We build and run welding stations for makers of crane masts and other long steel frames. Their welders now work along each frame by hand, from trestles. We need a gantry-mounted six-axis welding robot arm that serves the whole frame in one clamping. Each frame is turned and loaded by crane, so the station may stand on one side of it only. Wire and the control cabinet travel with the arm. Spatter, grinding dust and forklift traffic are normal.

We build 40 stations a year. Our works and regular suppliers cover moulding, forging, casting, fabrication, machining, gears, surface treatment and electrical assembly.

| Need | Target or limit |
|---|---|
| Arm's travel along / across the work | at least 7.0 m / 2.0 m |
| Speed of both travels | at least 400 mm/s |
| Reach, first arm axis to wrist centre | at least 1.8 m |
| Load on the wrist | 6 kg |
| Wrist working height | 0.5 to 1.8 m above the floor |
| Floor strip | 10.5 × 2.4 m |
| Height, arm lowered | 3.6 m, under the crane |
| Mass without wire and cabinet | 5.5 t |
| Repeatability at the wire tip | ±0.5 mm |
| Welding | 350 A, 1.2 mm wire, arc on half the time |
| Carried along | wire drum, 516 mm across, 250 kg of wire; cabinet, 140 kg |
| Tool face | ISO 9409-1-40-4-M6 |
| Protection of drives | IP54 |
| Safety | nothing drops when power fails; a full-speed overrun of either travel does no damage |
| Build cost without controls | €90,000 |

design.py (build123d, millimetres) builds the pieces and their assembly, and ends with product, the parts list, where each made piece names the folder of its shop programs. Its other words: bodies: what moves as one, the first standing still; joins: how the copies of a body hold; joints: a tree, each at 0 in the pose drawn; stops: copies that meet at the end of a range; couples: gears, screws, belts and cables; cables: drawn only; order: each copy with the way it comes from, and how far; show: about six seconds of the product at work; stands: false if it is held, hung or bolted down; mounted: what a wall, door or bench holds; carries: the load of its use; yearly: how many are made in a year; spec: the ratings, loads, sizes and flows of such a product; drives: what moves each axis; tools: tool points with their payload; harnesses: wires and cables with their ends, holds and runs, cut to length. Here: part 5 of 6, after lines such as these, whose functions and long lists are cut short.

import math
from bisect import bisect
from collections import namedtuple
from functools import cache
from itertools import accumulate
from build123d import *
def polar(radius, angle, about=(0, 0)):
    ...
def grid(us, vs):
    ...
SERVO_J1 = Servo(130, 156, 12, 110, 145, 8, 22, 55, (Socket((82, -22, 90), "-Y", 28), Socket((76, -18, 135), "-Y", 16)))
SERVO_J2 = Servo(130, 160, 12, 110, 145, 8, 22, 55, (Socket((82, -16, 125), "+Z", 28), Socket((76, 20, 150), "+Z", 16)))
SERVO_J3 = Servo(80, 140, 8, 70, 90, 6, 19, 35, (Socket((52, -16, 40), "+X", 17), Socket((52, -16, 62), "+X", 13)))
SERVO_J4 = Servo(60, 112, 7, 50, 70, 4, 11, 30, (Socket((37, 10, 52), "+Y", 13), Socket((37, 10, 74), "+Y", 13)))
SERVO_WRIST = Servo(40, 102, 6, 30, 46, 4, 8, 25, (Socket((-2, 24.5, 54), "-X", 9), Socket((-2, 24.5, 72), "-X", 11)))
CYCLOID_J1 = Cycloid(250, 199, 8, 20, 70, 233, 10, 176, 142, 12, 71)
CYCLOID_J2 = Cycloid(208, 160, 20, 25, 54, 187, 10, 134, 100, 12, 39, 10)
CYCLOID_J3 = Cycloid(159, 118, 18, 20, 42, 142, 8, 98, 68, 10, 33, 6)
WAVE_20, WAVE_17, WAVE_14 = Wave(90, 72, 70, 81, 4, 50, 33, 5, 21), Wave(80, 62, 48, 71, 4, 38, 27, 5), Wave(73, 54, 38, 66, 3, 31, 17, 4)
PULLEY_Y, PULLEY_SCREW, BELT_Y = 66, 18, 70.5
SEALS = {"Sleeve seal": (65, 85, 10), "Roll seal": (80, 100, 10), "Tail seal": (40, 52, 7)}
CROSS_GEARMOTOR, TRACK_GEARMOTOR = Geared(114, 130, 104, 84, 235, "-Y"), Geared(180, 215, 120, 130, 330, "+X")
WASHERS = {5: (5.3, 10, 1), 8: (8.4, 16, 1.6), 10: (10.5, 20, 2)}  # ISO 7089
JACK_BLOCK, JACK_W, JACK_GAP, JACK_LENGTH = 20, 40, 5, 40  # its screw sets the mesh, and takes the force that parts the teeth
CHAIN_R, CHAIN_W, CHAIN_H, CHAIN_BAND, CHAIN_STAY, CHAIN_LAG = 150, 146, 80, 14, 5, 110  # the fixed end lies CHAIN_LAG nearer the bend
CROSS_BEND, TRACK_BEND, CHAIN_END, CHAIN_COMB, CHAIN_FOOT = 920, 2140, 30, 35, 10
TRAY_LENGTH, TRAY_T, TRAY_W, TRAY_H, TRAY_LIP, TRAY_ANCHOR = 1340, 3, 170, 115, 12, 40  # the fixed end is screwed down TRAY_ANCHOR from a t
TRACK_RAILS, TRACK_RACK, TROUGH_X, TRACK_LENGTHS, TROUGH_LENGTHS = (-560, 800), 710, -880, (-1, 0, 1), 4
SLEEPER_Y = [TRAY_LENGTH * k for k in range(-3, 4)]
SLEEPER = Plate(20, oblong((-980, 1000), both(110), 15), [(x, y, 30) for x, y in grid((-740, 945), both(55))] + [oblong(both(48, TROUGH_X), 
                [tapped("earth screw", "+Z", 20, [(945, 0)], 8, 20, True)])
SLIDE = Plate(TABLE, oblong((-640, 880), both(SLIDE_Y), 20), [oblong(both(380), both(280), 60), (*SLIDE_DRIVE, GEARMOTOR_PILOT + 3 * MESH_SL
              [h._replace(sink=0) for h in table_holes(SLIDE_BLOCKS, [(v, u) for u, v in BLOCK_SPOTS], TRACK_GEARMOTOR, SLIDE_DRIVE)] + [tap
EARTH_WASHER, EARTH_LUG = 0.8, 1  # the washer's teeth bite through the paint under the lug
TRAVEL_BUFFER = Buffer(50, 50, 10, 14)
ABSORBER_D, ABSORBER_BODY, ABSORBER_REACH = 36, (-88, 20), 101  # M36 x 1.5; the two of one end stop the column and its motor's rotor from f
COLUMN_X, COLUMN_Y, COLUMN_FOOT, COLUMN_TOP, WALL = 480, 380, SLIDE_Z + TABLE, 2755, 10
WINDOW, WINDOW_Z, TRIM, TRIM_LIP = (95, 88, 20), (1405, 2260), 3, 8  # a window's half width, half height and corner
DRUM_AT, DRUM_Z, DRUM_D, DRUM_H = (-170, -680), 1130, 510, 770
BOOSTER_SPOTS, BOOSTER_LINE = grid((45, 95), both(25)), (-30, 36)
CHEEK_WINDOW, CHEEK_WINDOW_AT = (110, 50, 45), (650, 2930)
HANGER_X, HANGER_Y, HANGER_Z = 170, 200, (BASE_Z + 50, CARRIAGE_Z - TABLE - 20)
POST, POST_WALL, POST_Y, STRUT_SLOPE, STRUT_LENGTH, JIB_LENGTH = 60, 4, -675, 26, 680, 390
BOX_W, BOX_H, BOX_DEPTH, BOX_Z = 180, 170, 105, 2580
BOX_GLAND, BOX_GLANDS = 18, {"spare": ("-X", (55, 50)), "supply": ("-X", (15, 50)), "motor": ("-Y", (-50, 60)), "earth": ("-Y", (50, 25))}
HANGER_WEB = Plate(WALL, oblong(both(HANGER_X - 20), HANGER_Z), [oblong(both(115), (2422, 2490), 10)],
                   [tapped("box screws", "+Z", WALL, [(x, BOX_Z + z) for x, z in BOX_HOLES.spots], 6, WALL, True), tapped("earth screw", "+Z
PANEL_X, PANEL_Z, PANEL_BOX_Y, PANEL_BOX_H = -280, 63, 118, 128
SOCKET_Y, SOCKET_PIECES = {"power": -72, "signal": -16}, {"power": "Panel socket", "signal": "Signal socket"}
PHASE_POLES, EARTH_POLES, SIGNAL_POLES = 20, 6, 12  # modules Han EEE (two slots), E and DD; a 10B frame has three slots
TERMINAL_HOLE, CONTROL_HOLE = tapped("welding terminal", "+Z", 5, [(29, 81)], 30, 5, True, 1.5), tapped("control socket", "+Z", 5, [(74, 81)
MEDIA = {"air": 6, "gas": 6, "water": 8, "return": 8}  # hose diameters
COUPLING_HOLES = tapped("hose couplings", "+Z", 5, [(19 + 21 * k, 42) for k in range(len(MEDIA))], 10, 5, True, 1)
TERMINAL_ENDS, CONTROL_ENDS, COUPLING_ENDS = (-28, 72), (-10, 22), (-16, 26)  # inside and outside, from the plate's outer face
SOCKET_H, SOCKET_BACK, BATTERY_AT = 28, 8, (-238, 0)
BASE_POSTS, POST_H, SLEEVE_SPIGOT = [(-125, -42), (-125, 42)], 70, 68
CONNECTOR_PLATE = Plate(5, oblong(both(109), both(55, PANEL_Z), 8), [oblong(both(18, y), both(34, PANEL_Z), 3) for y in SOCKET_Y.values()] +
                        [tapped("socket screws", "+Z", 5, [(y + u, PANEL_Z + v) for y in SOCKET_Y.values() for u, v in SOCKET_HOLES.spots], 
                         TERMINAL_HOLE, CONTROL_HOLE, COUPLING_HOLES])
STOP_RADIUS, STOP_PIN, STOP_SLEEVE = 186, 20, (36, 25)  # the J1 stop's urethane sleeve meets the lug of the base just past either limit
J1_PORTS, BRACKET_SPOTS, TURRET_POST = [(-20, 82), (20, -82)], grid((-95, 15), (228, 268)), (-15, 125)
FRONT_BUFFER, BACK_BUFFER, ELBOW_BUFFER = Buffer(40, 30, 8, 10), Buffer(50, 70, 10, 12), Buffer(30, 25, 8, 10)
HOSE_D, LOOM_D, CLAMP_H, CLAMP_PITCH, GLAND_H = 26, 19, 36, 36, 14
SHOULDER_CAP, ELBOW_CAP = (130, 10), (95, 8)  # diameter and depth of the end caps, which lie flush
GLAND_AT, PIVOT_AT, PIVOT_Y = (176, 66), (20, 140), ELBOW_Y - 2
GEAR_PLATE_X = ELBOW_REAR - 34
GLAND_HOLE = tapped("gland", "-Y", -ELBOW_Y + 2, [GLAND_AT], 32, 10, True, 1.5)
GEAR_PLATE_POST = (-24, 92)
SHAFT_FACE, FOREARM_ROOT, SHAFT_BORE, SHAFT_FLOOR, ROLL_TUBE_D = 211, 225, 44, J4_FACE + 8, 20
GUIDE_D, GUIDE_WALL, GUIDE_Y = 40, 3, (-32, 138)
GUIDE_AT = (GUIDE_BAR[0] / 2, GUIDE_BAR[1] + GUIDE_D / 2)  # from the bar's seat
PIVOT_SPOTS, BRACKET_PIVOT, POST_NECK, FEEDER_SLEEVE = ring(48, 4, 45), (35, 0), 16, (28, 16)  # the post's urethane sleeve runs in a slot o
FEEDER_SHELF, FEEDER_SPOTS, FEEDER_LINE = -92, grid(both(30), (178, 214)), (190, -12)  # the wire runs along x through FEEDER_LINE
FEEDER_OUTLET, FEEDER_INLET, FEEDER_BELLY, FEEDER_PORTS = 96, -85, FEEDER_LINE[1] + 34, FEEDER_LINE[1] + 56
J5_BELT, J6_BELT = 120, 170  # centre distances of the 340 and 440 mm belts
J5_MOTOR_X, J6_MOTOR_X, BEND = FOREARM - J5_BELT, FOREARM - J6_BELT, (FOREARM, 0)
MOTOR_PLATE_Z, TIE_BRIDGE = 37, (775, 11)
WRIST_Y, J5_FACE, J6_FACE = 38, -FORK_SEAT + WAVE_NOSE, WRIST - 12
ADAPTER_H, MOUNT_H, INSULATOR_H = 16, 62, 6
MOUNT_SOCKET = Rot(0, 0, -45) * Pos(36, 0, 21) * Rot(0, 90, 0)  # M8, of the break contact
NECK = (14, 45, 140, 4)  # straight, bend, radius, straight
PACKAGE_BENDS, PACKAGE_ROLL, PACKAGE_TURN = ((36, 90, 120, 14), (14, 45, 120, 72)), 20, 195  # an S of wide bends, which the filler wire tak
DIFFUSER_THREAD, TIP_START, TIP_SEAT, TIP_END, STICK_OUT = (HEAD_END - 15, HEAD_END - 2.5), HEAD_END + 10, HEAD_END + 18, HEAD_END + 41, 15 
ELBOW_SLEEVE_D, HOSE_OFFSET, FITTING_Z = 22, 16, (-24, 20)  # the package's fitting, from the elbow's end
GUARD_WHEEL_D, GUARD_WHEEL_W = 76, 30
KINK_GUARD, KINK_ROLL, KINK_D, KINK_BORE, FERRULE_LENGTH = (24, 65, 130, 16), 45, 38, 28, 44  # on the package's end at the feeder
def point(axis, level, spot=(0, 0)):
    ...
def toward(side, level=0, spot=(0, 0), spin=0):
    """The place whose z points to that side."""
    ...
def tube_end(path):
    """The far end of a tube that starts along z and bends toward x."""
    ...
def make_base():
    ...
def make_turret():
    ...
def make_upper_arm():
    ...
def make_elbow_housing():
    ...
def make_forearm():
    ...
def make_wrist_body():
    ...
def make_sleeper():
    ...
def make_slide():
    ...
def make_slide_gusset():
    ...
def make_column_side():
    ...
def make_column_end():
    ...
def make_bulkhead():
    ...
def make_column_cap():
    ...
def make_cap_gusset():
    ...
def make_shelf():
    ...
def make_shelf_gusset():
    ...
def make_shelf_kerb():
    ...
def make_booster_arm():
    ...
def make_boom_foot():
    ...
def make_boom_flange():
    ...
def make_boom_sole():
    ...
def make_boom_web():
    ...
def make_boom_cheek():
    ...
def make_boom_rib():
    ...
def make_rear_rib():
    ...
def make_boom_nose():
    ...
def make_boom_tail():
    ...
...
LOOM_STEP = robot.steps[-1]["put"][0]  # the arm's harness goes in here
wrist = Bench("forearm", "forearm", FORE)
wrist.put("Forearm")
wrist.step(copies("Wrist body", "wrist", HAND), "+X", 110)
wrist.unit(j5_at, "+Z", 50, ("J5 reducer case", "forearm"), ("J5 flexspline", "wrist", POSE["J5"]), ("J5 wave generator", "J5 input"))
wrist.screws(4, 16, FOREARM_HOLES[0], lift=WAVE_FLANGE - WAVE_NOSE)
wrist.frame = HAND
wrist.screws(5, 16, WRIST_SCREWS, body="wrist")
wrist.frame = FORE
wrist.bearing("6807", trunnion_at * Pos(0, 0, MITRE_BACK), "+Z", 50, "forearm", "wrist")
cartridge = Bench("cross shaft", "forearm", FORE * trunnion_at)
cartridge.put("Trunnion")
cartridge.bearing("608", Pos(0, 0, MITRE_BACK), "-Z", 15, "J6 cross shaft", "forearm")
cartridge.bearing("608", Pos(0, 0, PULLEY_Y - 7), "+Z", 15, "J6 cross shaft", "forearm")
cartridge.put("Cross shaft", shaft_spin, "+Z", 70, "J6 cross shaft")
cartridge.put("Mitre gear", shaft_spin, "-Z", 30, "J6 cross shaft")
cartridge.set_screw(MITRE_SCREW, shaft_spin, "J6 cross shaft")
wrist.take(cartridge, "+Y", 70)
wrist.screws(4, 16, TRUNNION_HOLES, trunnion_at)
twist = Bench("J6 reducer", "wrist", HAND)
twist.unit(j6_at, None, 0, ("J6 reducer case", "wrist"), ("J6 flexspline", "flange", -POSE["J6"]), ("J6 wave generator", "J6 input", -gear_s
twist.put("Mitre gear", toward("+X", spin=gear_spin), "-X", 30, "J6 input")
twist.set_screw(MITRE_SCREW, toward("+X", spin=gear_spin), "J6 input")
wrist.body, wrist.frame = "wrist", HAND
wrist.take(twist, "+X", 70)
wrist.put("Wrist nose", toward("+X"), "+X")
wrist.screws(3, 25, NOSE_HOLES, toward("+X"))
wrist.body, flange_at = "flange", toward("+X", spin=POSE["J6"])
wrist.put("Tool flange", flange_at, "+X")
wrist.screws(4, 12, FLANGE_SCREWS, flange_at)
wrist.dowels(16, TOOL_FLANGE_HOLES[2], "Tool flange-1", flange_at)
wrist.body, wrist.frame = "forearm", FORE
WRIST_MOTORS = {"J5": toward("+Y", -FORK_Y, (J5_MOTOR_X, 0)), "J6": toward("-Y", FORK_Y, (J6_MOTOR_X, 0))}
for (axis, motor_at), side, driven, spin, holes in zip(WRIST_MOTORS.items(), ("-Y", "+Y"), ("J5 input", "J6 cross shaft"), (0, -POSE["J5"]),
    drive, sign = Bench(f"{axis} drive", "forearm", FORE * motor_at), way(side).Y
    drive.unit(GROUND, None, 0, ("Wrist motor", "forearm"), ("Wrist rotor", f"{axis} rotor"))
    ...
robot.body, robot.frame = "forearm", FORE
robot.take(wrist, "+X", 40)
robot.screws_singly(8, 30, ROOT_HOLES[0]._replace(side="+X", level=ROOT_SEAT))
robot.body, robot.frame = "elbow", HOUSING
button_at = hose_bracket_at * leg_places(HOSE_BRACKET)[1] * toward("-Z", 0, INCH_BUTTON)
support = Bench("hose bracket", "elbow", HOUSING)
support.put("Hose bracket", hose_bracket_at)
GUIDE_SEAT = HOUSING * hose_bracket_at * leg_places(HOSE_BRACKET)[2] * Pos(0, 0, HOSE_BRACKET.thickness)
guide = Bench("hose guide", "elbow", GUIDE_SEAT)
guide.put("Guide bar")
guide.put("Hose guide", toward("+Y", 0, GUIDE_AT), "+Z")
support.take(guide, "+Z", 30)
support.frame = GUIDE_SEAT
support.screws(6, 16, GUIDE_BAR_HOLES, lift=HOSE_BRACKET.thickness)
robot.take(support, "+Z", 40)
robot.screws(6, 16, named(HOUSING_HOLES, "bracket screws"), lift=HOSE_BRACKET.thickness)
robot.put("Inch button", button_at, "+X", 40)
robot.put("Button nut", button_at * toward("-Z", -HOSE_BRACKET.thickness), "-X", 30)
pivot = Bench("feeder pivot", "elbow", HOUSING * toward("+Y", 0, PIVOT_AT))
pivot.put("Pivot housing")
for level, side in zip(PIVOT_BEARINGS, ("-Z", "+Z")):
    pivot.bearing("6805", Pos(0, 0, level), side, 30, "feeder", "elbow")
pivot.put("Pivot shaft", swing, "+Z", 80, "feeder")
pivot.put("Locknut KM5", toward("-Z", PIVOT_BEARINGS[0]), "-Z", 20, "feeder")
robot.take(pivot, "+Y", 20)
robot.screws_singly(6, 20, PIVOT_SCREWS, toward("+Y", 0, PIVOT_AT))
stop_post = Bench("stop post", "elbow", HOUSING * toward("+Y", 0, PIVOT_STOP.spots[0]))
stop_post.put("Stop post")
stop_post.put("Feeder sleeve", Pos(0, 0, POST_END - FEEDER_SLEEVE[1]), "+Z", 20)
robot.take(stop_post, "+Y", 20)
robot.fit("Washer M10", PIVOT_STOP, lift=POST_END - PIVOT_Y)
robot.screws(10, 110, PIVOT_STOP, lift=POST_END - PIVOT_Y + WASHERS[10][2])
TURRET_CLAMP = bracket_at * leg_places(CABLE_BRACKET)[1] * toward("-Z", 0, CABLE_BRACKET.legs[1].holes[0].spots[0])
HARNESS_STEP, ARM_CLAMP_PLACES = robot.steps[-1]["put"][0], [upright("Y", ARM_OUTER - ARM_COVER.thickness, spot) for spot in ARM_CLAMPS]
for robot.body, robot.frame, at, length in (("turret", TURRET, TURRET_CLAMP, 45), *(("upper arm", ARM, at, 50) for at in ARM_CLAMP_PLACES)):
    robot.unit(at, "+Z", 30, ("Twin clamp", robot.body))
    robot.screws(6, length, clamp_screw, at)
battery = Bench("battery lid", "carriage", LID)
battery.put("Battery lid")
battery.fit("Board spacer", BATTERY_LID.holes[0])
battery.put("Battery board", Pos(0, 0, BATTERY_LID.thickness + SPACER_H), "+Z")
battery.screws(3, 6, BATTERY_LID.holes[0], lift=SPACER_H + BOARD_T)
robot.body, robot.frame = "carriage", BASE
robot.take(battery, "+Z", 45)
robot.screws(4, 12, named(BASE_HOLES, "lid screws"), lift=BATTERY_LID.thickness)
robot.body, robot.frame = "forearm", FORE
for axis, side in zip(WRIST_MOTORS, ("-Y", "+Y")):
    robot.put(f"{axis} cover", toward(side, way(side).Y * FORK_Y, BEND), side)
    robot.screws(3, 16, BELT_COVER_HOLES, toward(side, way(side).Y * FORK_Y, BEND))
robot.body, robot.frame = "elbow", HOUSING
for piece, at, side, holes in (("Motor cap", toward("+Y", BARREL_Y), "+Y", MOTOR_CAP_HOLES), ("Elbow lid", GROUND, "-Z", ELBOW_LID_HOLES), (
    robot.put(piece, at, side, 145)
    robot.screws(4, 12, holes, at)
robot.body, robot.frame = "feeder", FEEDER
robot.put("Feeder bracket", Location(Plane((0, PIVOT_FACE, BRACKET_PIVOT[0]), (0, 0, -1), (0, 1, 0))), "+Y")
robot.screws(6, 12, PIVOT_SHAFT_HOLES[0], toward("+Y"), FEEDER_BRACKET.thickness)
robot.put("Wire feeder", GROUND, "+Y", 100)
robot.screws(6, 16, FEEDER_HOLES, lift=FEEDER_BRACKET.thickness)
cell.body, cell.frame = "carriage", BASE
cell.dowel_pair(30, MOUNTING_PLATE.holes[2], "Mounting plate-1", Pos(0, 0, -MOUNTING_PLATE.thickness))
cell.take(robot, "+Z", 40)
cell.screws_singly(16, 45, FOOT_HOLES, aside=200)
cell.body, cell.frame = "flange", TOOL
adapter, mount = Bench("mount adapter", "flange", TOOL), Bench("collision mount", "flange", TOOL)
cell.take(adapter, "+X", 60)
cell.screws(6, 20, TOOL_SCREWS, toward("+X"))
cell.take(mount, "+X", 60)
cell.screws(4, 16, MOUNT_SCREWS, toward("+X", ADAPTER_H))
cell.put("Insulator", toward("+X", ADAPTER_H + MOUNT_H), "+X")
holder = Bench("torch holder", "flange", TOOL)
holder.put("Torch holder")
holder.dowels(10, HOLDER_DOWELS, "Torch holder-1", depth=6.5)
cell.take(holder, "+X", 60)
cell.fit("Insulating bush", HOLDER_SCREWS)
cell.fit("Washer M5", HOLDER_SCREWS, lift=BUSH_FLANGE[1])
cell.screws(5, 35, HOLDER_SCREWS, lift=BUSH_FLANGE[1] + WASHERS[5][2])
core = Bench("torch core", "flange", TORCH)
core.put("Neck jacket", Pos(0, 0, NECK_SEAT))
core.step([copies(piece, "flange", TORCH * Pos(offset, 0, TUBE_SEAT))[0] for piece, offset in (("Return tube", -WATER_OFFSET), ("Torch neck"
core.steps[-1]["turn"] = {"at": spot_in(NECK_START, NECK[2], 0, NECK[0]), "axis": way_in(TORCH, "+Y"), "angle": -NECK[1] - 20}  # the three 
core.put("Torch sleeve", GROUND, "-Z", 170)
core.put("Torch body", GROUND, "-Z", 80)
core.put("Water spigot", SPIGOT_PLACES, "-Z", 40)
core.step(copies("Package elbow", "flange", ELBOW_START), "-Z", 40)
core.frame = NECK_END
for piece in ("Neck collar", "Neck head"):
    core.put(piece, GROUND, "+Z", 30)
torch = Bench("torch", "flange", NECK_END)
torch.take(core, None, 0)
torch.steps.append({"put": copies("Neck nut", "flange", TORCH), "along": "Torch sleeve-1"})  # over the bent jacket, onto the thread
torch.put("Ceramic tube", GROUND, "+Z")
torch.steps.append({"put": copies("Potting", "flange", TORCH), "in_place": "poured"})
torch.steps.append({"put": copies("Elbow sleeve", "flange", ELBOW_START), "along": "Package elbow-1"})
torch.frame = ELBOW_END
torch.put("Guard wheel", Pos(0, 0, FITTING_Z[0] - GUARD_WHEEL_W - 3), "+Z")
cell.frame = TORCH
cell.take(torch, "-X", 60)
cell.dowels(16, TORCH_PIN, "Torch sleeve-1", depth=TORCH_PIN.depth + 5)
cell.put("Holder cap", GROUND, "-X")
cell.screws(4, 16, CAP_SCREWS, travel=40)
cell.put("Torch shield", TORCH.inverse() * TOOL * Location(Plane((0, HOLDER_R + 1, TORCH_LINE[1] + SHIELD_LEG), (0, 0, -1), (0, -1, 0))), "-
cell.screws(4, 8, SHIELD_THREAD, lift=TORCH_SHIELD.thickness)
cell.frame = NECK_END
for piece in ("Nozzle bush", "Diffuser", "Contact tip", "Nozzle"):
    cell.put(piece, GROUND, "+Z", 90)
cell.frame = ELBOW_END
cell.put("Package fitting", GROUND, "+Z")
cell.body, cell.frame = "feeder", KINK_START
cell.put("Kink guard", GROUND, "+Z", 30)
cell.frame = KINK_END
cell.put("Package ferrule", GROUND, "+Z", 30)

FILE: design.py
# ================================================================ wiring
# The controller and its 350 A welding source ride on the column in a cabinet of their own, which is left out; it holds the fuses of every rail.
#   400 V, 32 A mains, the work lead, gas, air and the fence's signals reach it through the track's chain
#   200 V three-phase, one servo amplifier a motor: J1 10.5 A, J2 13 A, J3 6 A, J4 1.5 A, J5 and J6 1.1 A by the power socket (16 A, 500 V); track 8 A and cross 5.5 A by their own cables
#   24 V, 5 A, from the safety board: one output a spring brake, the arm's by the signal socket; the stop button, the fence and the collision mount drop it and the amplifiers' contactor
#   5 V, 1 A, from the amplifiers: the absolute encoders by the signal socket; 3.6 V from the battery board keeps their count
#   42 V, 3 A feeder motor; 24 V gas valve, inch button and collision contact: by the control socket
#   welding current by the welding terminal; air, gas and water each by a coupling


def end(on, by, frame, at, out, row=None, **more):
    return {**({"on": on} if on else {}), "by": by, "at": spot_in(frame, *at), "out": way_in(frame, out), **({"row": way_in(frame, row)} if row else {}), **more}


def hold(frame, at, along, **by):
    return {**by, "at": spot_in(frame, *at), "along": way_in(frame, along)}


def led(frame, *points):
    return [spot_in(frame, *at) for at in points]


def run(cover, *via):
    return {"via": list(via), "cover": cover}


def socket_back(name, pins, **contacts):
    return end("Connector plate-1", f"heavy-duty {pins}", BASE, (PANEL_X - CONNECTOR_PLATE.thickness + SOCKET_BACK, SOCKET_Y[name], PANEL_Z), "+X", "+Z", drawn=f"{SOCKET_PIECES[name]}-1", **contacts)


def panel_end(copy, by, spot, level, *row, **more):
    """An end on a fitting of the connector plate, inside the base or outside it by its level."""
    return end(copy, by, BASE, (PANEL_X - CONNECTOR_PLATE.thickness - level, *spot), "+X" if level < 0 else "-X", *row, **more)


def coupling(name, outside):
    k = list(MEDIA).index(name)
    return panel_end(f"Hose coupling-{k + 1}", "fitting", COUPLING_HOLES.spots[k], COUPLING_ENDS[outside])


def hose(name, start, finish):
    return {"kind": f"PU hose {MEDIA[name]}x{MEDIA[name] - 2}", "d": MEDIA[name], "from": start, "to": finish}

def box_gland(name):
    side, spot = BOX_GLANDS[name]
    return end("Junction box-1", "mould", HANGER * toward("-Y", -HANGER_Y, (0, BOX_Z)), point(side, box_wall(side) - BOX_GLAND, spot), side)


def clamp_holds(side):
    """One bore of each twin clamp, from the turret to the elbow."""
    frames = (TURRET * TURRET_CLAMP, *(ARM * at for at in ARM_CLAMP_PLACES))
    return {f"clamp{k + 1}": hold(frame, (0, side * CLAMP_PITCH / 2, CLAMP_H / 2), "+X", by=f"Twin clamp-{k + 1}") for k, frame in enumerate(frames)}


def pipe_holds(*names):
    return {name: hold(PIPE_CLAMPS[name][1], (0, 0, 0), "+X", by=PIPE_CLAMPS[name][0]) for name in names}


def comb_holds(chain, number, frame, y, d):
    """The ties of a bundle on the combs at both ends of a chain."""
    x, z = -CHAIN_END - CHAIN_COMB / 2, CHAIN_FOOT + d / 2
    return {"anchor": hold(frame, (x + CHAIN_LAG, y, z), "+X", tie=f"Chain anchor-{number}"), "comb": hold(frame, (x, y, z + 2 * CHAIN_R), "+X", tie=f"{chain}-1")}


CROSS_RUN, TRACK_RUN = ({"via": ["anchor", chain_length(bend), "comb"], "chain": True} for bend in (CROSS_BEND, TRACK_BEND))
Motor = namedtuple("Motor", "copy frame servo plugs mm2 amps brake_amps")
ROUND_PLUGS, SMALL_PLUGS = ("M23 6", "M12 8"), ("Micro-Fit 2x3", "Micro-Fit 2x4")
MOTORS = {"J1": Motor("J1 motor-1", TURRET * j1_motor_at, SERVO_J1, ROUND_PLUGS, 2.5, 10.5, 0.8), "J2": Motor("J2 motor-1", TURRET * j2_motor_at, SERVO_J2, ROUND_PLUGS, 2.5, 13, 0.8),
          "J3": Motor("J3 motor-1", HOUSING * j3_motor_at, SERVO_J3, ("Mini-Fit 2x3", SMALL_PLUGS[1]), 1, 6, 0.4), "J4": Motor("J4 motor-1", HOUSING * j4_motor_at, SERVO_J4, SMALL_PLUGS, 0.75, 1.5, 0.3),
          "J5": Motor("Wrist motor-1", FORE * WRIST_MOTORS["J5"], SERVO_WRIST, SMALL_PLUGS, 0.5, 1.1, 0.3), "J6": Motor("Wrist motor-2", FORE * WRIST_MOTORS["J6"], SERVO_WRIST, SMALL_PLUGS, 0.5, 1.1, 0.3)}
PHASES, BRAKE_LEADS = (("U", "red"), ("V", "white"), ("W", "black")), (("BK+", "yellow"), ("BK-", "brown"))
ENCODER_CORES = (("5V", "red", 0.1), ("0V", "black", 0.1), ("SD+", "blue", 0.02), ("SD-", "violet", 0.02))


def motor_ends(*axes):
    return {name: end(MOTORS[axis].copy, plug, MOTORS[axis].frame, socket.mouth, socket.out, "+Y" if socket.out == "+Z" else "+Z", keyed=f"{axis} sleeve and lead length",
                      **({"after": f"@{axis} drive"} if axis in WRIST_MOTORS else {}))
            for axis in axes for name, plug, socket in zip((axis, axis + "enc"), MOTORS[axis].plugs, MOTORS[axis].servo.sockets)}


def motor_leads(legs):
    """The wires and the encoder cable of each axis between two stations. A station gives the end, and the pins before the first, for phases, earth, brake, encoder and battery."""
    wires, cables = [], []
    for axis, stations in legs.items():
        motor, (phases, earth, brake, encoder, battery) = MOTORS[axis], zip(*stations)
        pins = lambda ends, pin: [f"{name}.{before + pin}" for name, before in ends]
        wire = f"{motor.mm2} mm2 {'PTFE' if axis in WRIST_MOTORS else 'flex'} 600 V"
        wires += [[f"{axis}_{net}", *pins(phases, pin), f"{wire} {colour}", motor.amps] for pin, (net, colour) in enumerate(PHASES, 1)]
        wires += [[f"{axis}_PE", *pins(earth, 1), f"{wire} green-yellow", 0]]
        wires += [[f"{axis}_{net}", *pins(brake, pin), f"AWG24 flex {colour}", motor.brake_amps] for pin, (net, colour) in enumerate(BRAKE_LEADS, 1)]
        wires += [[f"BAT{axis[1]}", *pins(battery, 1), "AWG26 flex orange", 0.001], ["GND", *pins(battery, 2), "AWG26 flex grey", 0.001]]
        cables.append({"kind": "4x0.14 screened robot cable", "d": 4.4, "from": encoder[0][0], "to": encoder[1][0],
                       "cores": [[f"{axis}_{net}", *(str(before + pin) for _, before in encoder), colour, amps] for pin, (net, colour, amps) in enumerate(ENCODER_CORES, 1)]})
    return wires, cables


def motor_pins(plug):
    """A six-pole plug has the phases, then the earth, then the brake."""
    return (plug, 0), (plug, 3), (plug, 4)


# At the base, phases and earths each have a module of the power socket; the encoders have two modules of the signal socket, and the brakes its third.
AT_BASE = {axis: (("power", 3 * k), ("power", PHASE_POLES + k), ("signal", 2 * SIGNAL_POLES + 2 * k), ("signal", 4 * k), ("battery", 2 * k)) for k, axis in enumerate(MOTORS)}
AT_PAIRS = {axis: (*motor_pins(axis + "pair"), ("wristenc", 6 * k), ("wristenc", 6 * k + 4)) for k, axis in enumerate(WRIST_MOTORS)}
AT_MOTOR = {axis: (*motor_pins(axis), (axis + "enc", 0), (axis + "enc", 4)) for axis in MOTORS}
ARM_WIRES, ARM_CABLES = motor_leads({axis: (AT_BASE[axis], AT_PAIRS.get(axis, AT_MOTOR[axis])) for axis in MOTORS})
WRIST_WIRES, WRIST_CABLES = motor_leads({axis: (AT_PAIRS[axis], AT_MOTOR[axis]) for axis in WRIST_MOTORS})


def wrist_pairs(other, out):
    """The inline pairs in the forearm's root, where it parts from the elbow: a 600 V pair for each motor, and one for the encoders. They are staggered, and pass the roll tube in turn."""
    return {name: end(None, plug, FORE, (FOREARM_ROOT + x, y, z), out, "+Z", body="forearm", mates=f"{other}.{name}", **more) for name, plug, (x, y, z), more in (
        ("J5pair", SMALL_PLUGS[0], (105, -5, 8), {"keyed": "socket contacts on the arm's side"}), ("J6pair", SMALL_PLUGS[0], (120, -5, -8), {"keyed": "shrouded pins on the arm's side"}),
        ("wristenc", "DF11 2x6", (135, 7, 0), {}))}


# Both bundles cross J1 as loose cores. Each lies in a three-quarter turn in the base, which opens and closes with the swivel, so that about a metre shares its 170 degrees each way.
# They are laid with J1 at its zero.
ARM_HARNESS = {
    "name": "Arm", "after": LOOM_STEP,
    "ends": {"power": socket_back("power", PHASE_POLES + EARTH_POLES, amps=16, mm2=4), "signal": socket_back("signal", 3 * SIGNAL_POLES, amps=10, mm2=2.5),
             "battery": {"board": "Battery board-1", "ref": "J1"}, "coupling": coupling("air", False),
             **motor_ends("J1", "J2", "J3", "J4"), **wrist_pairs("Wrist", "-X"), "air": end("Wire feeder-1", "fitting", FEEDER, (5, 185, FEEDER_PORTS - 15), (-1, 0, 1))},
    "holds": {"base": hold(BASE, (BASE_POSTS[0][0], BASE_POSTS[0][1] - 17, 52), "+X", tie="Tie post-1"), "fork": hold(TURRET, (-14, 0, 322), "+Z"),
              "turret": hold(TURRET, (TURRET_POST[0] + 11, TURRET_POST[1], 364), "+Y", tie="Tie post-3"), **clamp_holds(1),
              "gland": hold(HOUSING, point("Y", GLAND_HOLE.level - 2, GLAND_AT), "+Y", by="Gland-1"), "box": hold(HOUSING, (112, 12, 46), "-X"),
              "rear": hold(HOUSING, (GEAR_PLATE_X - 52, GEAR_PLATE_POST[0] + 12, GEAR_PLATE_POST[1]), "+Z", tie="Tie post-4"), "root": hold(FORE, (FOREARM_ROOT + 55, 0, 0), "+X")},
    "runs": [["power", 160, "base"], ["signal", 165, "base"], ["coupling", 175, "base"], run("sleeve", "battery", 165, *led(BASE, (-215, -50, 70)), "base"),
             ["base", 675, *led(BASE, (-40, -100, 32), (60, -88, 28), (105, 0, 28), (70, 70, 30), (10, 55, 45), (0, -12, 135), (0, -14, 280)), "fork"],
             run("braid", "fork", 180, *led(TURRET, (0, 40, 385), (0, 90, 392)), "J1"), run("braid", "fork", 212, *led(TURRET, (-10, 30, 410), (-20, 85, 435)), "J1enc"),
             run("braid", "fork", 146, *led(TURRET, (-8, 45, 362)), "turret"),
             run("conduit 12", "turret", 310, *led(TURRET, (-4, 250, 368), (40, 300, 400)), "J2"), run("braid", "turret", 315, *led(TURRET, (-4, 240, 385), (40, 295, 435)), "J2enc"),
             ["turret", 1480, *led(GROUND, (1960, -20, 1900), (2050, -250, 1760), (2130, -650, 1720), (2130, -830, 1830), (2090, -760, 1990)), "air"],  # blows the nozzle clean
             run("braid", "fork", 155, *led(TURRET, (-20, -50, 362)), "clamp1"),
             run("sleeve", "clamp1", 520, *led(TURRET, (0, -235, 360), (130, -250, 440), (255, -190, 392)), "clamp2"), run("sleeve", "clamp2", 437, "clamp3"),
             run("sleeve", "clamp3", 520, *led(ARM, (760, -180, 45), (885, -180, 150)), "gland"),
             run("braid", "gland", 110, "box"), ["box", 60, "J3"], ["box", 69, "J3enc"],
             run("braid", "box", 310, *led(HOUSING, (40, 8, 54), (-100, 0, 52)), "rear"), ["rear", 95, "J4"], ["rear", 100, "J4enc"],
             ["rear", 490, *led(FORE, (-143, 0, -2), (-120, 0, 0), (-40, 0, 0), (230, 0, 0)), "root"], ["root", 46, "J5pair"], ["root", 61, "J6pair"], ["root", 80, "wristenc"]],
    "wires": ARM_WIRES, "cables": [*ARM_CABLES, hose("air", "coupling", "air")]}
WRIST_HARNESS = {  # tied into the bare forearm; each motor is plugged in before it goes into its window
    "name": "Wrist", "after": "Forearm-1", "ends": {**wrist_pairs("Arm", "+X"), **motor_ends(*WRIST_MOTORS)},
    "holds": {"root": hold(FORE, (FOREARM_ROOT + 190, 0, 0), "+X"), "bridge": hold(FORE, (TIE_BRIDGE[0], TIE_BRIDGE[1] - 11, 0), "+X", tie="Forearm-1")},
    "runs": [["J5pair", 85, "root"], ["J6pair", 68, "root"], ["wristenc", 52, "root"], run("braid", "root", 480, "bridge"),
             ["bridge", 200, *led(FORE, (J6_MOTOR_X - 20, -6, -28)), "J5"], ["bridge", 200, *led(FORE, (J6_MOTOR_X - 20, 8, -28)), "J5enc"], ["bridge", 140, "J6"], ["bridge", 140, "J6enc"]],
    "wires": WRIST_WIRES, "cables": WRIST_CABLES}

GUIDE_TIE = GUIDE_AT[1] + GUIDE_D / 2
WELDING_LEAD, WATER_AND_GAS = "35 mm2 silicone flex black", ("gas", "water", "return")
CONTROL_CORES = (("FEED+", "red", 3), ("FEED-", "blue", 3), ("+24V", "brown", 0.4), ("0V", "white", 0.4), ("FEED_A", "green", 0.02), ("FEED_B", "yellow", 0.02), ("GAS", "grey", 0.3), ("CRASH", "pink", 0.02))
PROCESS_HARNESS = {
    "name": "Process", "after": HARNESS_STEP,
    "ends": {"terminal": panel_end("Welding terminal-1", "screw", *TERMINAL_HOLE.spots, TERMINAL_ENDS[0], "+Z", pitch=12), **{name: coupling(name, False) for name in WATER_AND_GAS},
             "control": panel_end("Connector plate-1", "M23 12", *CONTROL_HOLE.spots, CONTROL_ENDS[0], "+Z", drawn="Control socket-1"),
             "weld": end("Wire feeder-1", "screw", FEEDER, (16, 198, FEEDER_PORTS), "+Z", "+Y", pitch=16),
             "media": end("Wire feeder-1", "fitting", FEEDER, (46, 198, FEEDER_PORTS), "+Z", "+Y", pitch=12), "feeder": end("Wire feeder-1", "M17 8", FEEDER, (-30, 210, FEEDER_BELLY), "+Z", "+X"),
             "button": end("Inch button-1", "solder", HOUSING * button_at, (0, 0, -26), "-Z", "+Y", pitch=6)},
    "holds": {"base": hold(BASE, (BASE_POSTS[1][0], BASE_POSTS[1][1] + 18, 76), "+X", tie="Tie post-2"), **clamp_holds(-1),
              "guide": hold(GUIDE_SEAT, (GUIDE_AT[0], GUIDE_Y[1] - 14, GUIDE_TIE + 13), "+Y", tie="Hose guide-1")},
    "runs": [["terminal", 140, "base"], *([name, 160, "base"] for name in ("control", *WATER_AND_GAS)),
             ["base", 925, *led(BASE, (-40, 102, 80), (60, 88, 80), (105, 0, 76), (70, -70, 70), (10, -55, 68), (0, 12, 140), (0, 14, 300)), *led(TURRET, (12, -48, 364)), "clamp1"],
             run("sleeve", "clamp1", 530, *led(TURRET, (30, -215, 330), (130, -250, 385), (235, -195, 360)), "clamp2"), run("sleeve", "clamp2", 437, "clamp3"),
             run("blue sleeve", "clamp3", 775, *led(HOUSING, (160, -180, 15), (306, -175, 96), (400, -130, 200), (250, -50, 360)), "guide"),
             run("sleeve", "guide", 275, *led(HOUSING, (105, 200, 330)), "weld"), run("blue sleeve", "guide", 300, *led(HOUSING, (135, 205, 325)), "media"),
             ["guide", 285, *led(HOUSING, (85, 215, 345)), "feeder"], run("sleeve", "guide", 400, *led(HOUSING, (100, 185, 345), (70, 40, 260)), "button")],
    "wires": [["WELD+", f"terminal.{pin}", f"weld.{pin}", WELDING_LEAD, 125] for pin in (1, 2)]  # 350 A at half duty
    + [[net, f"control.{pin + len(CONTROL_CORES)}", f"button.{pin}", "AWG24 flex white", 0.02] for pin, net in enumerate(("+24V", "INCH"), 1)],
    "cables": [{"kind": "8x0.5 screened robot cable", "d": 8, "from": "control", "to": "feeder", "cores": [[net, str(pin), str(pin), colour, amps] for pin, (net, colour, amps) in enumerate(CONTROL_CORES, 1)]},
               *(hose(name, name, "media") for name in WATER_AND_GAS)]}

# The package hangs outside the forearm. Its members lie loose in a conduit, so that each twists by itself, and its slack hangs on the far side of the wrist
PACKAGE_MEMBERS = (("wire liner hose 7x3", 7), ("PU hose 6x4", 6), ("PU hose 6x4", 6), ("water-cooled torsion robot power cable in its return hose", 8), ("2x0.25 robot cable", 3.5))  # filler wire, gas, water, current, collision contact
TORCH_HARNESS = {
    "name": "Torch package",
    "ends": {"feeder": end("Package ferrule-1", "fitting", KINK_END, (0, 0, FERRULE_LENGTH - KINK_GUARD[3]), "+Z"), "torch": end("Package fitting-1", "fitting", ELBOW_END, (0, 0, FITTING_Z[1]), "+Z")},
    "runs": [run("blue conduit 23", "feeder", 1580, *led(GROUND, (1900, -990, 2150), (1760, -860, 2110), (1600, -730, 2050), (1530, -740, 1980), (1590, -910, 1920), (1730, -1170, 1890), (1860, -1410, 1865)), "torch")],
    "cables": [{"kind": kind, "d": d, "from": "feeder", "to": "torch"} for kind, d in PACKAGE_MEMBERS]}


def on_elbow(bend, share):
    """A place on the middle line of the package elbow, that far round one of its bends."""
    first, angle, radius, _ = PACKAGE_BENDS[bend]
    return (ELBOW_START, ELBOW_MIDDLE)[bend] * tube_end((first, angle * share, radius, 0))


WHEEL_BACK = FITTING_Z[0] - GUARD_WHEEL_W - 10
TORCH_HOSES = [  # the package's water hoses leave its fitting, and go through the guard wheel and along the elbow to the spigots
    {"name": name, "ends": {"package": end("Package fitting-1", "lead", ELBOW_END, (0, s * HOSE_OFFSET, FITTING_Z[0]), "-Z"), "spigot": end(f"Water spigot-{k + 1}", "fitting", SPIGOT_ENDS[k], (0, 0, 0), "+Z")},
     "holds": {"tie": hold(on_elbow(0, 0.8), (0, -s * (ELBOW_SLEEVE_D / 2 + 3.2), 0), "+Z", tie="Elbow sleeve-1")},
     "runs": [["package", lengths[0], *led(ELBOW_END, (0, s * HOSE_OFFSET, WHEEL_BACK)), *led(on_elbow(1, 0.4), (0, s * HOSE_OFFSET, 0)), "tie"], ["tie", lengths[1], *led(on_elbow(0, 0.45), (0, -s * 20, 0)), "spigot"]],
     "cables": [{"kind": "PU hose 6x4 black", "d": 6, "from": "package", "to": "spigot"}]}
    for k, (name, s, lengths) in enumerate((("Torch feed", 1, (210, 135)), ("Torch return", -1, (210, 150))))]
COLLISION_LEAD = {  # the package's two control cores leave it at its fitting
    "name": "Collision contact",
    "ends": {"package": end("Package fitting-1", "lead", ELBOW_END, (-HOSE_OFFSET, 0, FITTING_Z[0]), "-Z"),
             "mount": end("Collision mount-1", "M8 3", TOOL * toward("+X", ADAPTER_H) * MOUNT_SOCKET, (0, 0, 0), "+Z", "+X", fitted_in_place=True)},  # a field-wired plug
    "holds": {"tie": hold(on_elbow(0, 0.8), (ELBOW_SLEEVE_D / 2 + 2, 0, 0), "+Z", tie="Elbow sleeve-1")},
    "runs": [["package", 215, *led(ELBOW_END, (-HOSE_OFFSET, 0, WHEEL_BACK)), *led(on_elbow(1, 0.4), (-HOSE_OFFSET, 0, 0)), "tie"], ["tie", 190, "mount"]],
    "cables": [{"kind": "2x0.25 robot cable", "d": 3.5, "from": "package", "to": "mount", "cores": [["+24V", "1", "1", "brown", 0.02], ["CRASH", "2", "3", "pink", 0.02]]}]}


def cabinet(x, z=1805, out=(0, -1, 1), off=110):
    return end(None, "open", GROUND, (x, COLUMN_Y + off, z), out, body="column")


BOOSTER, STRUT_WAY = booster_at * Pos(0, 0, WALL), (0, *polar(1, -STRUT_SLOPE))
SUPPLY_HARNESS = {
    "name": "Boom",
    "ends": {"cabinet": cabinet(40), "box": box_gland("supply"), **{name: coupling(name, True) for name in MEDIA},
             "terminal": panel_end("Welding terminal-1", "mould", *TERMINAL_HOLE.spots, TERMINAL_ENDS[1]), "control": panel_end("Control socket-1", "M23 12", *CONTROL_HOLE.spots, CONTROL_ENDS[1], "+Z"),
             **{name: panel_end(f"{SOCKET_PIECES[name]}-1", "heavy-duty", (y, PANEL_Z), SOCKET_H, "+Z", keyed="coding pins") for name, y in SOCKET_Y.items()}},
    "holds": {**pipe_holds("wall", "inlet", "post"), **comb_holds("Boom chain", 2, CROSS_CHAIN, BUNDLE_Y, 42), "strut": hold(POST_FOOT, (-POST / 2 - 22, *polar(360, -STRUT_SLOPE)), STRUT_WAY, tie="Post strut-1")},
    "runs": [run("ties", "cabinet", 232, "wall"), run("ties", "wall", 1950, *led(GROUND, (40, 470, 2150), (40, 380, 2270), (40, 170, 2400), (80, 0, 2720), (300, -80, 2930), (620, -255, 2930)), "inlet"), run("ties", "inlet", 1197, "anchor"), CROSS_RUN,
             run("ties", "comb", 785, *led(POST_FOOT, (-220, 290, 400), (-200, 60, 290)), "post"), run("ties", "post", 425, *led(POST_FOOT, (-55, 70, -60)), "strut"), ["strut", 340, *led(HANGER, (-245, -280, 2525), (-200, -250, 2515), (-160, -250, 2560)), "box"],
             *(["strut", length, *led(BASE, (-400, 100 + y / 2, -150), (-480, y, -20)), name]
               for (name, y), length in zip((*SOCKET_Y.items(), ("terminal", TERMINAL_HOLE.spots[0][0]), ("control", CONTROL_HOLE.spots[0][0])), (735, 695, 695, 640))),
             *(["strut", length, *led(BASE, (-350, 110 + y / 2, -130), (-390, y, -20)), name] for name, (y, _), length in zip(MEDIA, COUPLING_HOLES.spots, (545, 545, 540, 540)))],
    "cables": [*({"kind": kind, "d": d, "from": "cabinet", "to": to, **({"amps": amps} if amps else {})} for kind, d, to, amps in (
        ("motor power chain cable", 18, "power", 0), ("screened encoder and brake chain cable", 14.5, "signal", 0), ("welding chain cable 70 mm2", 17, "terminal", 0), ("12x0.5 screened chain cable", 9, "control", 0),
        ("hybrid servo chain cable", 11, "box", 5.5))), *(hose(name, "cabinet", name) for name in MEDIA)]}
WIRE_LINER = {  # it takes the filler wire from the booster through the cross chain, and swings free from the strut to the feeder
    "name": "Wire liner",
    "ends": {"booster": end("Wire booster-1", "fitting", BOOSTER, point("Y", 85, BOOSTER_LINE), "+Y"), "feeder": end("Wire feeder-1", "fitting", FEEDER, (FEEDER_INLET, *FEEDER_LINE), "-X")},
    "holds": {**comb_holds("Boom chain", 2, CROSS_CHAIN, LINER_Y, 12), **pipe_holds("liner inlet", "liner post", "liner strut")},
    "runs": [["booster", 1250, *led(GROUND, (150, -700, 3050), (380, -530, 3115), (680, -420, 2960)), "liner inlet"], ["liner inlet", 1197, "anchor"], CROSS_RUN,
             ["comb", 830, *led(POST_FOOT, (-230, 200, 400), (-160, -30, 330)), "liner post"], ["liner post", 470, *led(POST_FOOT, (40, 20, -110)), "liner strut"],
             ["liner strut", 2100, *led(GROUND, (2080, -270, 2480), (1990, -400, 2420), (1990, -663, 2588), (1960, -794, 2447), (1960, -560, 2200)), "feeder"]],
    "cables": [{"kind": "wire liner hose 12 black", "d": 12, "from": "booster", "to": "feeder"}]}
TRACK_HARNESS = {
    "name": "Track",
    "ends": {"floor": end(None, "open", GROUND, (TROUGH_X, TRAY_LENGTH + 110, 52), "-Y"), "cabinet": cabinet(-380, DRUM_Z, "-Z", 30)}, "holds": {**comb_holds("Track chain", 1, TRACK_CHAIN, 0, 38), **pipe_holds("trough", "supply")},
    "runs": [run("ties", "floor", 171, "trough"), run("ties", "trough", 1177, "anchor"), TRACK_RUN, run("ties", "comb", 970, *led(GROUND, (-800, 420, 360), (-520, 480, 420), (-385, 420, 600)), "supply"), run("ties", "supply", 375, "cabinet")],
    "cables": [*({"kind": kind, "d": d, "from": "floor", "to": "cabinet"} for kind, d in (("5x6 mains chain cable", 19), ("work lead, chain cable 70 mm2", 17), ("12x0.5 screened chain cable", 9), ("PU hose 10x8", 10))),
               hose("gas", "floor", "cabinet")]}


def gearmotor_plug(piece, unit, frame, **more):
    return end(f"{piece}-1", "M23 9", frame, (-unit.motor / 2 - 18, 16, 157), "+Y", "+Z", **more)


AXIS_HARNESSES = [
    {"name": "Cross motor", "ends": {"box": box_gland("motor"), "motor": gearmotor_plug("Gearmotor", CROSS_GEARMOTOR, HANGER * cross_drive, after="@cross drive")},
     "runs": [["box", 280, *led(HANGER, (-55, -HANGER_Y, 2440)), "motor"]], "cables": [{"kind": "hybrid servo cable", "d": 11, "from": "box", "to": "motor", "amps": 5.5}]},
    {"name": "Track motor", "ends": {"cabinet": cabinet(380, DRUM_Z - 170, "-Y", 180), "motor": gearmotor_plug("Track gearmotor", TRACK_GEARMOTOR, track_drive),
                                     "lug": end("Screw M8x16-2", "ring M8", GROUND, (*SLIDE.holes[2].spots[0], COLUMN_FOOT + EARTH_WASHER), "+X", "+Z")},
     "holds": pipe_holds("drop"), "runs": [["cabinet", 305, "drop"], ["drop", 750, *led(GROUND, (500, 460, 520), (600, 370, 466)), "motor"], ["drop", 560, "lug"]],
     "wires": [["PE", "cabinet.1", "lug.1", "16 mm2 flex green-yellow"]], "cables": [{"kind": "hybrid servo cable", "d": 11, "from": "cabinet", "to": "motor", "amps": 8}]},
    {"name": "Booster air", "ends": {"cabinet": cabinet(-55), "booster": end("Wire booster-1", "fitting", BOOSTER, (2, -45, 36), "-Y", "+X", pitch=16)}, "holds": pipe_holds("air"),
     "runs": [["cabinet", 240, "air"], ["air", 1655, *led(GROUND, (-55, COLUMN_Y, 2200), (-55, -COLUMN_Y, 2195)), "booster"]],
     "cables": [{"kind": "PU hose 10x8 black", "d": 10, "from": "cabinet", "to": "booster"}] * 2}]  # drive and pilot
WATER_LOOPS = [
    {"name": name, "ends": {"block": end("Wire feeder-1", "fitting", FEEDER, (62, FEEDER_LINE[0] + y + 8, FEEDER_PORTS - 12), (1, 0, 1)),
                            "torch": end("Wire feeder-1", "fitting", FEEDER, (FEEDER_OUTLET - 10, FEEDER_LINE[0] + y, FEEDER_LINE[1] + 20), (1, 0, 0.8))},
     "runs": [["block", length, *led(FEEDER, *((x, FEEDER_LINE[0] + 3 * y, z) for x, z in loop)), "torch"]], "cables": [{"kind": "PU hose 10x8", "d": 10, "from": "block", "to": "torch"}]}
    for name, y, length, loop in (("Water feed", 7, 560, ((120, 160), (225, 200), (290, 135), (240, 65))), ("Water return", -7, 430, ((110, 150), (190, 190), (235, 130))))]
TRACK_LUG = Pos(0, SLEEPER_Y[0], 0) * toward("+Z", SLEEPER.thickness, SLEEPER.holes[0].spots[0])
TRACK_EARTH = {"name": "Track earth", "ends": {"lug": end("Screw M8x16-1", "ring M8", TRACK_LUG, (0, 0, EARTH_WASHER), "+X", "+Z"), "floor": end(None, "open", TRACK_LUG, (180, 0, 10), "-X")},
               "runs": [["lug", 175, "floor"]], "wires": [["PE", "floor.1", "lug.1", "16 mm2 flex green-yellow"]]}
HANGER_EARTH = {"name": "Hanger earth", "after": "Screw M8x12-1",
                "ends": {"box": {**box_gland("earth"), "by": "lead"},
                         "lug": end("Screw M8x12-1", "ring M8", HANGER * web_at, (*HANGER_WEB.holes[1].spots[0], WALL + EARTH_WASHER), "-Y", "+Z")},
                "runs": [["box", 115, "lug"]], "wires": [["PE", "box.1", "lug.1", "4 mm2 flex green-yellow"]]}
HARNESSES = [ARM_HARNESS, WRIST_HARNESS, PROCESS_HARNESS, TORCH_HARNESS, *TORCH_HOSES, COLLISION_LEAD, *WATER_LOOPS, SUPPLY_HARNESS, WIRE_LINER, TRACK_HARNESS, *AXIS_HARNESSES, TRACK_EARTH, HANGER_EARTH]


def conduit(d, finish, *points):
    return {"d": d, "finish": finish, "through": [[body, spot_in(frame, *at), way_in(frame, heading)] for body, frame, at, heading in points]}


# The filler wire's other liners: from the drum to the booster, and from the torch package on to the contact tip.
CONDUITS = [conduit(20, "black rubber", ("column", GROUND, (*DRUM_AT, DRUM_Z + DRUM_H + 410), "+Z"), ("column", BOOSTER, point("Y", -85, BOOSTER_LINE), "+Y")),
            conduit(4, "steel", ("flange", ELBOW_END, (0, 0, 0), "-Z"), *(("flange", on_elbow(bend, share), (0, 0, 0), "-Z") for bend, share in grid((1, 0), (1, 0.5, 0))),
                    ("flange", NECK_START, (0, 0, NECK[0]), "+Z"), ("flange", NECK_END, (0, 0, -NECK[3]), "+Z"), ("flange", NECK_END, (0, 0, TIP_START), "+Z"))]

def placed(name, piece):
    return [at * piece for at in PLACES[name]]


if __name__ == "__main__":
    assembly = Compound(children=[
        *placed("Sleeper", make_sleeper()),  # Sleeper
        *placed("Earth lock washer", make_washer(8.4, 15, EARTH_WASHER)),  # Earth lock washer
        *placed("Screw M8x16", make_screw(8, 16)),  # Screw M8x16
        *placed("Track beam", make_track_beam()),  # Track beam
        *placed("Rail bed", make_rail_bed()),  # Rail bed
        *placed("Rack bed", make_rack_bed()),  # Rack bed
        *placed("Rail", make_rail()),  # Rail
        *placed("Rack", make_rack()),  # Rack
        *placed("Screw M8x30", make_screw(8, 30)),  # Screw M8x30
        *placed("Guide block", make_guide_block()),  # Guide block
        *placed("Track stop", make_track_stop()),  # Track stop
        *placed("Screw M10x25", make_screw(10, 25)),  # Screw M10x25
        *placed("Screw M10x30", make_screw(10, 30)),  # Screw M10x30
        *placed("Shock absorber", make_shock_absorber()),  # Shock absorber
        *placed("Absorber nut", make_nut(ABSORBER_D, 46, 6.5)),  # Absorber nut
        *placed("Slide", make_slide()),  # Slide
        *placed("Column end", make_column_end()),  # Column end
        *placed("Bulkhead", make_bulkhead()),  # Bulkhead
        *placed("Column side", make_column_side()),  # Column side
        *placed("Column cap", make_column_cap()),  # Column cap
        *placed("Cap gusset", make_cap_gusset()),  # Cap gusset
        *placed("Shelf", make_shelf()),  # Shelf
        *placed("Shelf gusset", make_shelf_gusset()),  # Shelf gusset
        *placed("Shelf kerb", make_shelf_kerb()),  # Shelf kerb
        *placed("Booster arm", make_booster_arm()),  # Booster arm
        *placed("Slide gusset", make_slide_gusset()),  # Slide gusset
        *placed("Jack block", make_jack_block()),  # Jack block
        *placed("Tow arm", make_tow_arm()),  # Tow arm
        *placed("Screw M10x45", make_screw(10, 45)),  # Screw M10x45
        *placed("Track gearmotor", make_gearmotor(TRACK_GEARMOTOR)),  # Track gearmotor
        *placed("Track gearmotor shaft", make_gearmotor_shaft()),  # Track gearmotor shaft
        *placed("Gearmotor", make_gearmotor(CROSS_GEARMOTOR)),  # Gearmotor
        *placed("Gearmotor shaft", make_gearmotor_shaft()),  # Gearmotor shaft
        *placed("Rack pinion", make_rack_pinion()),  # Rack pinion
        *placed("End washer", make_end_washer()),  # End washer
        *placed("Screw M6x16", make_screw(6, 16)),  # Screw M6x16
        *placed("Washer M8", make_washer(*WASHERS[8])),  # Washer M8
        *placed("Screw M8x35", make_screw(8, 35)),  # Screw M8x35
        *placed("Jack screw", make_bolt(8, JACK_LENGTH, 13, 5.3)),  # Jack screw
        *placed("Nut M8", make_nut(8, 13, 6.8)),  # Nut M8
        *placed("Chain anchor", make_chain_anchor()),  # Chain anchor
        *placed("Track chain", make_track_chain()),  # Track chain
        *placed("Boom chain", make_boom_chain()),  # Boom chain
        *placed("Screw M5x10", make_screw(5, 10)),  # Screw M5x10
        *placed("Window trim", make_edge_trim(WINDOW)),  # Window trim
        *placed("Screw M8x25", make_screw(8, 25)),  # Screw M8x25
        *placed("Boom foot", make_boom_foot()),  # Boom foot
        *placed("Boom sole", make_boom_sole()),  # Boom sole
        *placed("Boom flange", make_boom_flange()),  # Boom flange
        *placed("Boom cheek", make_boom_cheek()),  # Boom cheek
        *placed("Boom web", make_boom_web()),  # Boom web
        *placed("Boom rib", make_boom_rib()),  # Boom rib
        *placed("Rear rib", make_rear_rib()),  # Rear rib
        *placed("Boom back", make_boom_back()),  # Boom back
        *placed("Boom nose", make_boom_nose()),  # Boom nose
        *placed("Boom tail", make_boom_tail()),  # Boom tail
        *placed("Boom gusset", make_boom_gusset()),  # Boom gusset
        *placed("Tray bracket", make_tray_bracket()),  # Tray bracket
        *placed("Tray", make_tray()),  # Tray
        *placed("Boom trim", make_edge_trim(CHEEK_WINDOW)),  # Boom trim
        *placed("End stop", make_end_stop()),  # End stop
        *placed("Travel buffer", make_buffer(TRAVEL_BUFFER)),  # Travel buffer
        *placed("Screw M16x40", make_screw(16, 40)),  # Screw M16x40
        *placed("Wire booster", make_wire_booster()),  # Wire booster
        *placed("Screw M8x20", make_screw(8, 20)),  # Screw M8x20
        *placed("Wire drum", make_wire_drum()),  # Wire drum
        *placed("Drum hood", make_drum_hood()),  # Drum hood
        *placed("Carriage", make_carriage()),  # Carriage
        *placed("Screw M10x35", make_screw(10, 35)),  # Screw M10x35
        *placed("Hanger foot", make_hanger_foot()),  # Hanger foot
        *placed("Hanger side", make_hanger_side()),  # Hanger side
        *placed("Hanger web", make_hanger_web()),  # Hanger web
        *placed("Hanger back", make_hanger_back()),  # Hanger back
        *placed("Hanger top", make_hanger_top()),  # Hanger top
        *placed("Screw M12x45", make_screw(12, 45)),  # Screw M12x45
        *placed("Mounting plate", make_mounting_plate()),  # Mounting plate
        *placed("Nut M20", make_nut(20, 30, 18)),  # Nut M20
        *placed("Levelling bolt", make_bolt(20, 100, 30, 12.5)),  # Levelling bolt
        *placed("Screw M8x12", make_screw(8, 12)),  # Screw M8x12
        *placed("Junction box", make_junction_box()),  # Junction box
        *placed("Screw M6x20", make_screw(6, 20)),  # Screw M6x20
        *placed("Post strut", make_post_strut()),  # Post strut
        *placed("Hose post", make_hose_post()),  # Hose post
        *placed("Post jib", make_post_jib()),  # Post jib
        *placed("Chain riser", make_chain_riser()),  # Chain riser
        *placed("Screw M10x20", make_screw(10, 20)),  # Screw M10x20
        *placed("Pipe clamp 16", make_pipe_clamp(16)),  # Pipe clamp 16
        *placed("Pipe clamp 12", make_pipe_clamp(12)),  # Pipe clamp 12
        *placed("Pipe clamp 20", make_pipe_clamp(20)),  # Pipe clamp 20
        *placed("Pipe clamp 38", make_pipe_clamp(38)),  # Pipe clamp 38
        *placed("Pipe clamp 42", make_pipe_clamp(42)),  # Pipe clamp 42
        *placed("Turret", make_turret()),  # Turret
        *placed("Sleeve seal", make_lip_seal(*SEALS["Sleeve seal"])),  # Sleeve seal
        *placed("Bearing 6816 inner", make_bearing_ring("6816", False)),  # Bearing 6816 inner
        *placed("Bearing 6816 outer", make_bearing_ring("6816", True)),  # Bearing 6816 outer
        *placed("O-ring 203", make_o_ring(203)),  # O-ring 203
        *placed("J1 reducer case", make_cycloid_case(CYCLOID_J1)),  # J1 reducer case
        *placed("J1 reducer carrier", make_cycloid_output(CYCLOID_J1)),  # J1 reducer carrier
        *placed("J1 centre gear", make_centre_gear()),  # J1 centre gear
        *placed("Stop sleeve", make_washer(STOP_PIN, *STOP_SLEEVE)),  # Stop sleeve
        *placed("Stop screw", make_stop_screw()),  # Stop screw
        *placed("Front buffer", make_buffer(FRONT_BUFFER)),  # Front buffer
        *placed("Back buffer", make_buffer(BACK_BUFFER)),  # Back buffer
        *placed("Buffer", make_buffer(ELBOW_BUFFER)),  # Buffer
        *placed("O-ring 75", make_o_ring(75)),  # O-ring 75
        *placed("Cable sleeve", make_cable_sleeve()),  # Cable sleeve
        *placed("Base", make_base()),  # Base
        *placed("Screw M12x40", make_screw(12, 40)),  # Screw M12x40
        *placed("Tie post", make_tie_post()),  # Tie post
        *placed("Connector plate", make_connector_plate()),  # Connector plate
        *placed("Screw M5x12", make_screw(5, 12)),  # Screw M5x12
        *placed("Panel socket", make_panel_socket()),  # Panel socket
        *placed("Screw M4x8", make_screw(4, 8)),  # Screw M4x8
        *placed("Signal socket", make_panel_socket()),  # Signal socket
        *placed("Welding terminal", make_welding_terminal()),  # Welding terminal
        *placed("Control socket", make_control_socket()),  # Control socket
        *placed("Hose coupling", make_hose_coupling()),  # Hose coupling
        *placed("J1 motor", make_servo(SERVO_J1)),  # J1 motor
        *placed("J1 rotor", make_rotor(SERVO_J1)),  # J1 rotor
        *placed("O-ring 112", make_o_ring(112)),  # O-ring 112
        *placed("Swivel pinion", make_swivel_pinion()),  # Swivel pinion
        *placed("Grease plug", make_grease_plug()),  # Grease plug
        *placed("O-ring 164", make_o_ring(164)),  # O-ring 164
        *placed("J2 reducer case", make_cycloid_case(CYCLOID_J2)),  # J2 reducer case
        *placed("J2 reducer carrier", make_cycloid_output(CYCLOID_J2)),  # J2 reducer carrier
        *placed("J2 input gear", make_input_gear(SERVO_J2, CYCLOID_J2)),  # J2 input gear
        *placed("Shoulder ring", make_shoulder_ring()),  # Shoulder ring
        *placed("Screw M10x55", make_screw(10, 55)),  # Screw M10x55
        *placed("J2 motor", make_servo(SERVO_J2)),  # J2 motor
        *placed("J2 rotor", make_rotor(SERVO_J2)),  # J2 rotor
        *placed("Screw M6x40", make_screw(6, 40)),  # Screw M6x40
        *placed("O-ring 43", make_o_ring(43)),  # O-ring 43
        *placed("Dowel 10x20", make_pin(10, 20)),  # Dowel 10x20
        *placed("Cable bracket", make_cable_bracket()),  # Cable bracket
        *placed("Upper arm", make_upper_arm()),  # Upper arm
        *placed("Shoulder washer", make_shoulder_washer()),  # Shoulder washer
        *placed("Screw M12x50", make_screw(12, 50)),  # Screw M12x50
        *placed("Drain plug", make_drain_plug()),  # Drain plug
        *placed("Elbow housing", make_elbow_housing()),  # Elbow housing
        *placed("O-ring 122", make_o_ring(122)),  # O-ring 122
        *placed("J3 reducer case", make_cycloid_case(CYCLOID_J3)),  # J3 reducer case
        *placed("J3 reducer carrier", make_cycloid_output(CYCLOID_J3)),  # J3 reducer carrier
        *placed("J3 input gear", make_input_gear(SERVO_J3, CYCLOID_J3)),  # J3 input gear
        *placed("Elbow ring", make_elbow_ring()),  # Elbow ring
        *placed("Screw M8x45", make_screw(8, 45)),  # Screw M8x45
        *placed("O-ring 72", make_o_ring(72)),  # O-ring 72
        *placed("J3 motor", make_servo(SERVO_J3)),  # J3 motor
        *placed("J3 rotor", make_rotor(SERVO_J3)),  # J3 rotor
        *placed("O-ring 37", make_o_ring(37)),  # O-ring 37
        *placed("Bearing 6012 inner", make_bearing_ring("6012", False)),  # Bearing 6012 inner
        *placed("Bearing 6012 outer", make_bearing_ring("6012", True)),  # Bearing 6012 outer
        *placed("Roll seal", make_lip_seal(*SEALS["Roll seal"])),  # Roll seal
        *placed("Roll shaft", make_roll_shaft()),  # Roll shaft
        *placed("Roll wheel", make_roll_wheel()),  # Roll wheel
        *placed("Gear plate", make_gear_plate()),  # Gear plate
        *placed("Tail seal", make_lip_seal(*SEALS["Tail seal"])),  # Tail seal
        *placed("J4 reducer case", make_wave_case(WAVE_20)),  # J4 reducer case
        *placed("J4 flexspline", make_flexspline(WAVE_20)),  # J4 flexspline
        *placed("J4 wave generator", make_wave_generator(WAVE_20)),  # J4 wave generator
        *placed("Roll pinion", make_roll_pinion()),  # Roll pinion

        *placed("Set screw M4x6", make_set_screw(4, 6)),  # Set screw M4x6
        *placed("Roll tube", make_roll_tube()),  # Roll tube
        *placed("Screw M4x25", make_screw(4, 25)),  # Screw M4x25
        *placed("J4 motor", make_servo(SERVO_J4)),  # J4 motor
        *placed("J4 rotor", make_rotor(SERVO_J4)),  # J4 rotor
        *placed("Screw M4x16", make_screw(4, 16)),  # Screw M4x16
        *placed("Screw M6x30", make_screw(6, 30)),  # Screw M6x30
        *placed("Roll hub", make_roll_hub()),  # Roll hub
        *placed("Dowel 6x16", make_pin(6, 16)),  # Dowel 6x16
        *placed("Elbow stop", make_elbow_stop()),  # Elbow stop
        *placed("Screw M8x60", make_screw(8, 60)),  # Screw M8x60
        *placed("Gland", make_gland()),  # Gland
        *placed("Elbow bumper", make_elbow_bumper()),  # Elbow bumper
        *placed("Elbow washer", make_elbow_washer()),  # Elbow washer
        *placed("Screw M10x40", make_screw(10, 40)),  # Screw M10x40
        *placed("Shoulder cap", make_end_cap(*SHOULDER_CAP)),  # Shoulder cap
        *placed("Elbow cap", make_end_cap(*ELBOW_CAP)),  # Elbow cap
        *placed("Arm cover", make_arm_cover()),  # Arm cover
        *placed("Screw M4x10", make_screw(4, 10)),  # Screw M4x10
        *placed("Forearm", make_forearm()),  # Forearm
        *placed("Wrist body", make_wrist_body()),  # Wrist body
        *placed("J5 reducer case", make_wave_case(WAVE_17)),  # J5 reducer case
        *placed("J5 flexspline", make_flexspline(WAVE_17)),  # J5 flexspline
        *placed("J5 wave generator", make_wave_generator(WAVE_17, PULLEY_Y + 21 + J5_FACE)),  # J5 wave generator
        *placed("Screw M5x16", make_screw(5, 16)),  # Screw M5x16
        *placed("Bearing 6807 inner", make_bearing_ring("6807", False)),  # Bearing 6807 inner
        *placed("Bearing 6807 outer", make_bearing_ring("6807", True)),  # Bearing 6807 outer
        *placed("Trunnion", make_trunnion()),  # Trunnion
        *placed("Bearing 608 inner", make_bearing_ring("608", False)),  # Bearing 608 inner
        *placed("Bearing 608 outer", make_bearing_ring("608", True)),  # Bearing 608 outer
        *placed("Cross shaft", make_cross_shaft()),  # Cross shaft
        *placed("Mitre gear", make_mitre_gear()),  # Mitre gear
        *placed("Set screw M3x6", make_set_screw(3, 6)),  # Set screw M3x6
        *placed("J6 reducer case", make_wave_case(WAVE_14)),  # J6 reducer case
        *placed("J6 flexspline", make_flexspline(WAVE_14)),  # J6 flexspline
        *placed("J6 wave generator", make_wave_generator(WAVE_14, J6_FACE - 13)),  # J6 wave generator
        *placed("Wrist nose", make_wrist_nose()),  # Wrist nose
        *placed("Screw M3x25", make_screw(3, 25)),  # Screw M3x25
        *placed("Tool flange", make_tool_flange()),  # Tool flange
        *placed("Screw M4x12", make_screw(4, 12)),  # Screw M4x12
        *placed("Wrist motor", make_servo(SERVO_WRIST)),  # Wrist motor
        *placed("Wrist rotor", make_rotor(SERVO_WRIST)),  # Wrist rotor
        *placed("Motor plate", make_motor_plate()),  # Motor plate
        *placed("Pulley", make_pulley()),  # Pulley
        *placed("J5 belt", make_belt(J5_BELT)),  # J5 belt
        *placed("J6 belt", make_belt(J6_BELT)),  # J6 belt
        *placed("Hose bracket", make_hose_bracket()),  # Hose bracket
        *placed("Hose guide", make_hose_guide()),  # Hose guide
        *placed("Guide bar", make_guide_bar()),  # Guide bar
        *placed("Inch button", make_inch_button()),  # Inch button
        *placed("Button nut", make_nut(16, 19, 4)),  # Button nut
        *placed("Pivot housing", make_pivot_housing()),  # Pivot housing
        *placed("Bearing 6805 inner", make_bearing_ring("6805", False)),  # Bearing 6805 inner
        *placed("Bearing 6805 outer", make_bearing_ring("6805", True)),  # Bearing 6805 outer
        *placed("Pivot shaft", make_pivot_shaft()),  # Pivot shaft
        *placed("Locknut KM5", make_locknut(25, 28.5, 38, 7)),  # Locknut KM5
        *placed("Stop post", make_stop_post()),  # Stop post
        *placed("Feeder sleeve", make_washer(POST_NECK, *FEEDER_SLEEVE)),  # Feeder sleeve
        *placed("Washer M10", make_washer(*WASHERS[10])),  # Washer M10
        *placed("Screw M10x110", make_screw(10, 110)),  # Screw M10x110
        *placed("Twin clamp", make_twin_clamp()),  # Twin clamp
        *placed("Screw M6x45", make_screw(6, 45)),  # Screw M6x45
        *placed("Screw M6x50", make_screw(6, 50)),  # Screw M6x50
        *placed("Battery lid", make_battery_lid()),  # Battery lid
        *placed("Board spacer", make_board_spacer()),  # Board spacer
        *placed("Battery board", make_battery_board()),  # Battery board
        *placed("Screw M3x6", make_screw(3, 6)),  # Screw M3x6
        *placed("J5 cover", make_j5_cover()),  # J5 cover
        *placed("J6 cover", make_j6_cover()),  # J6 cover
        *placed("Screw M3x10", make_screw(3, 10)),  # Screw M3x10
        *placed("Screw M3x16", make_screw(3, 16)),  # Screw M3x16
        *placed("Motor cap", make_motor_cap()),  # Motor cap
        *placed("Elbow lid", make_elbow_lid()),  # Elbow lid
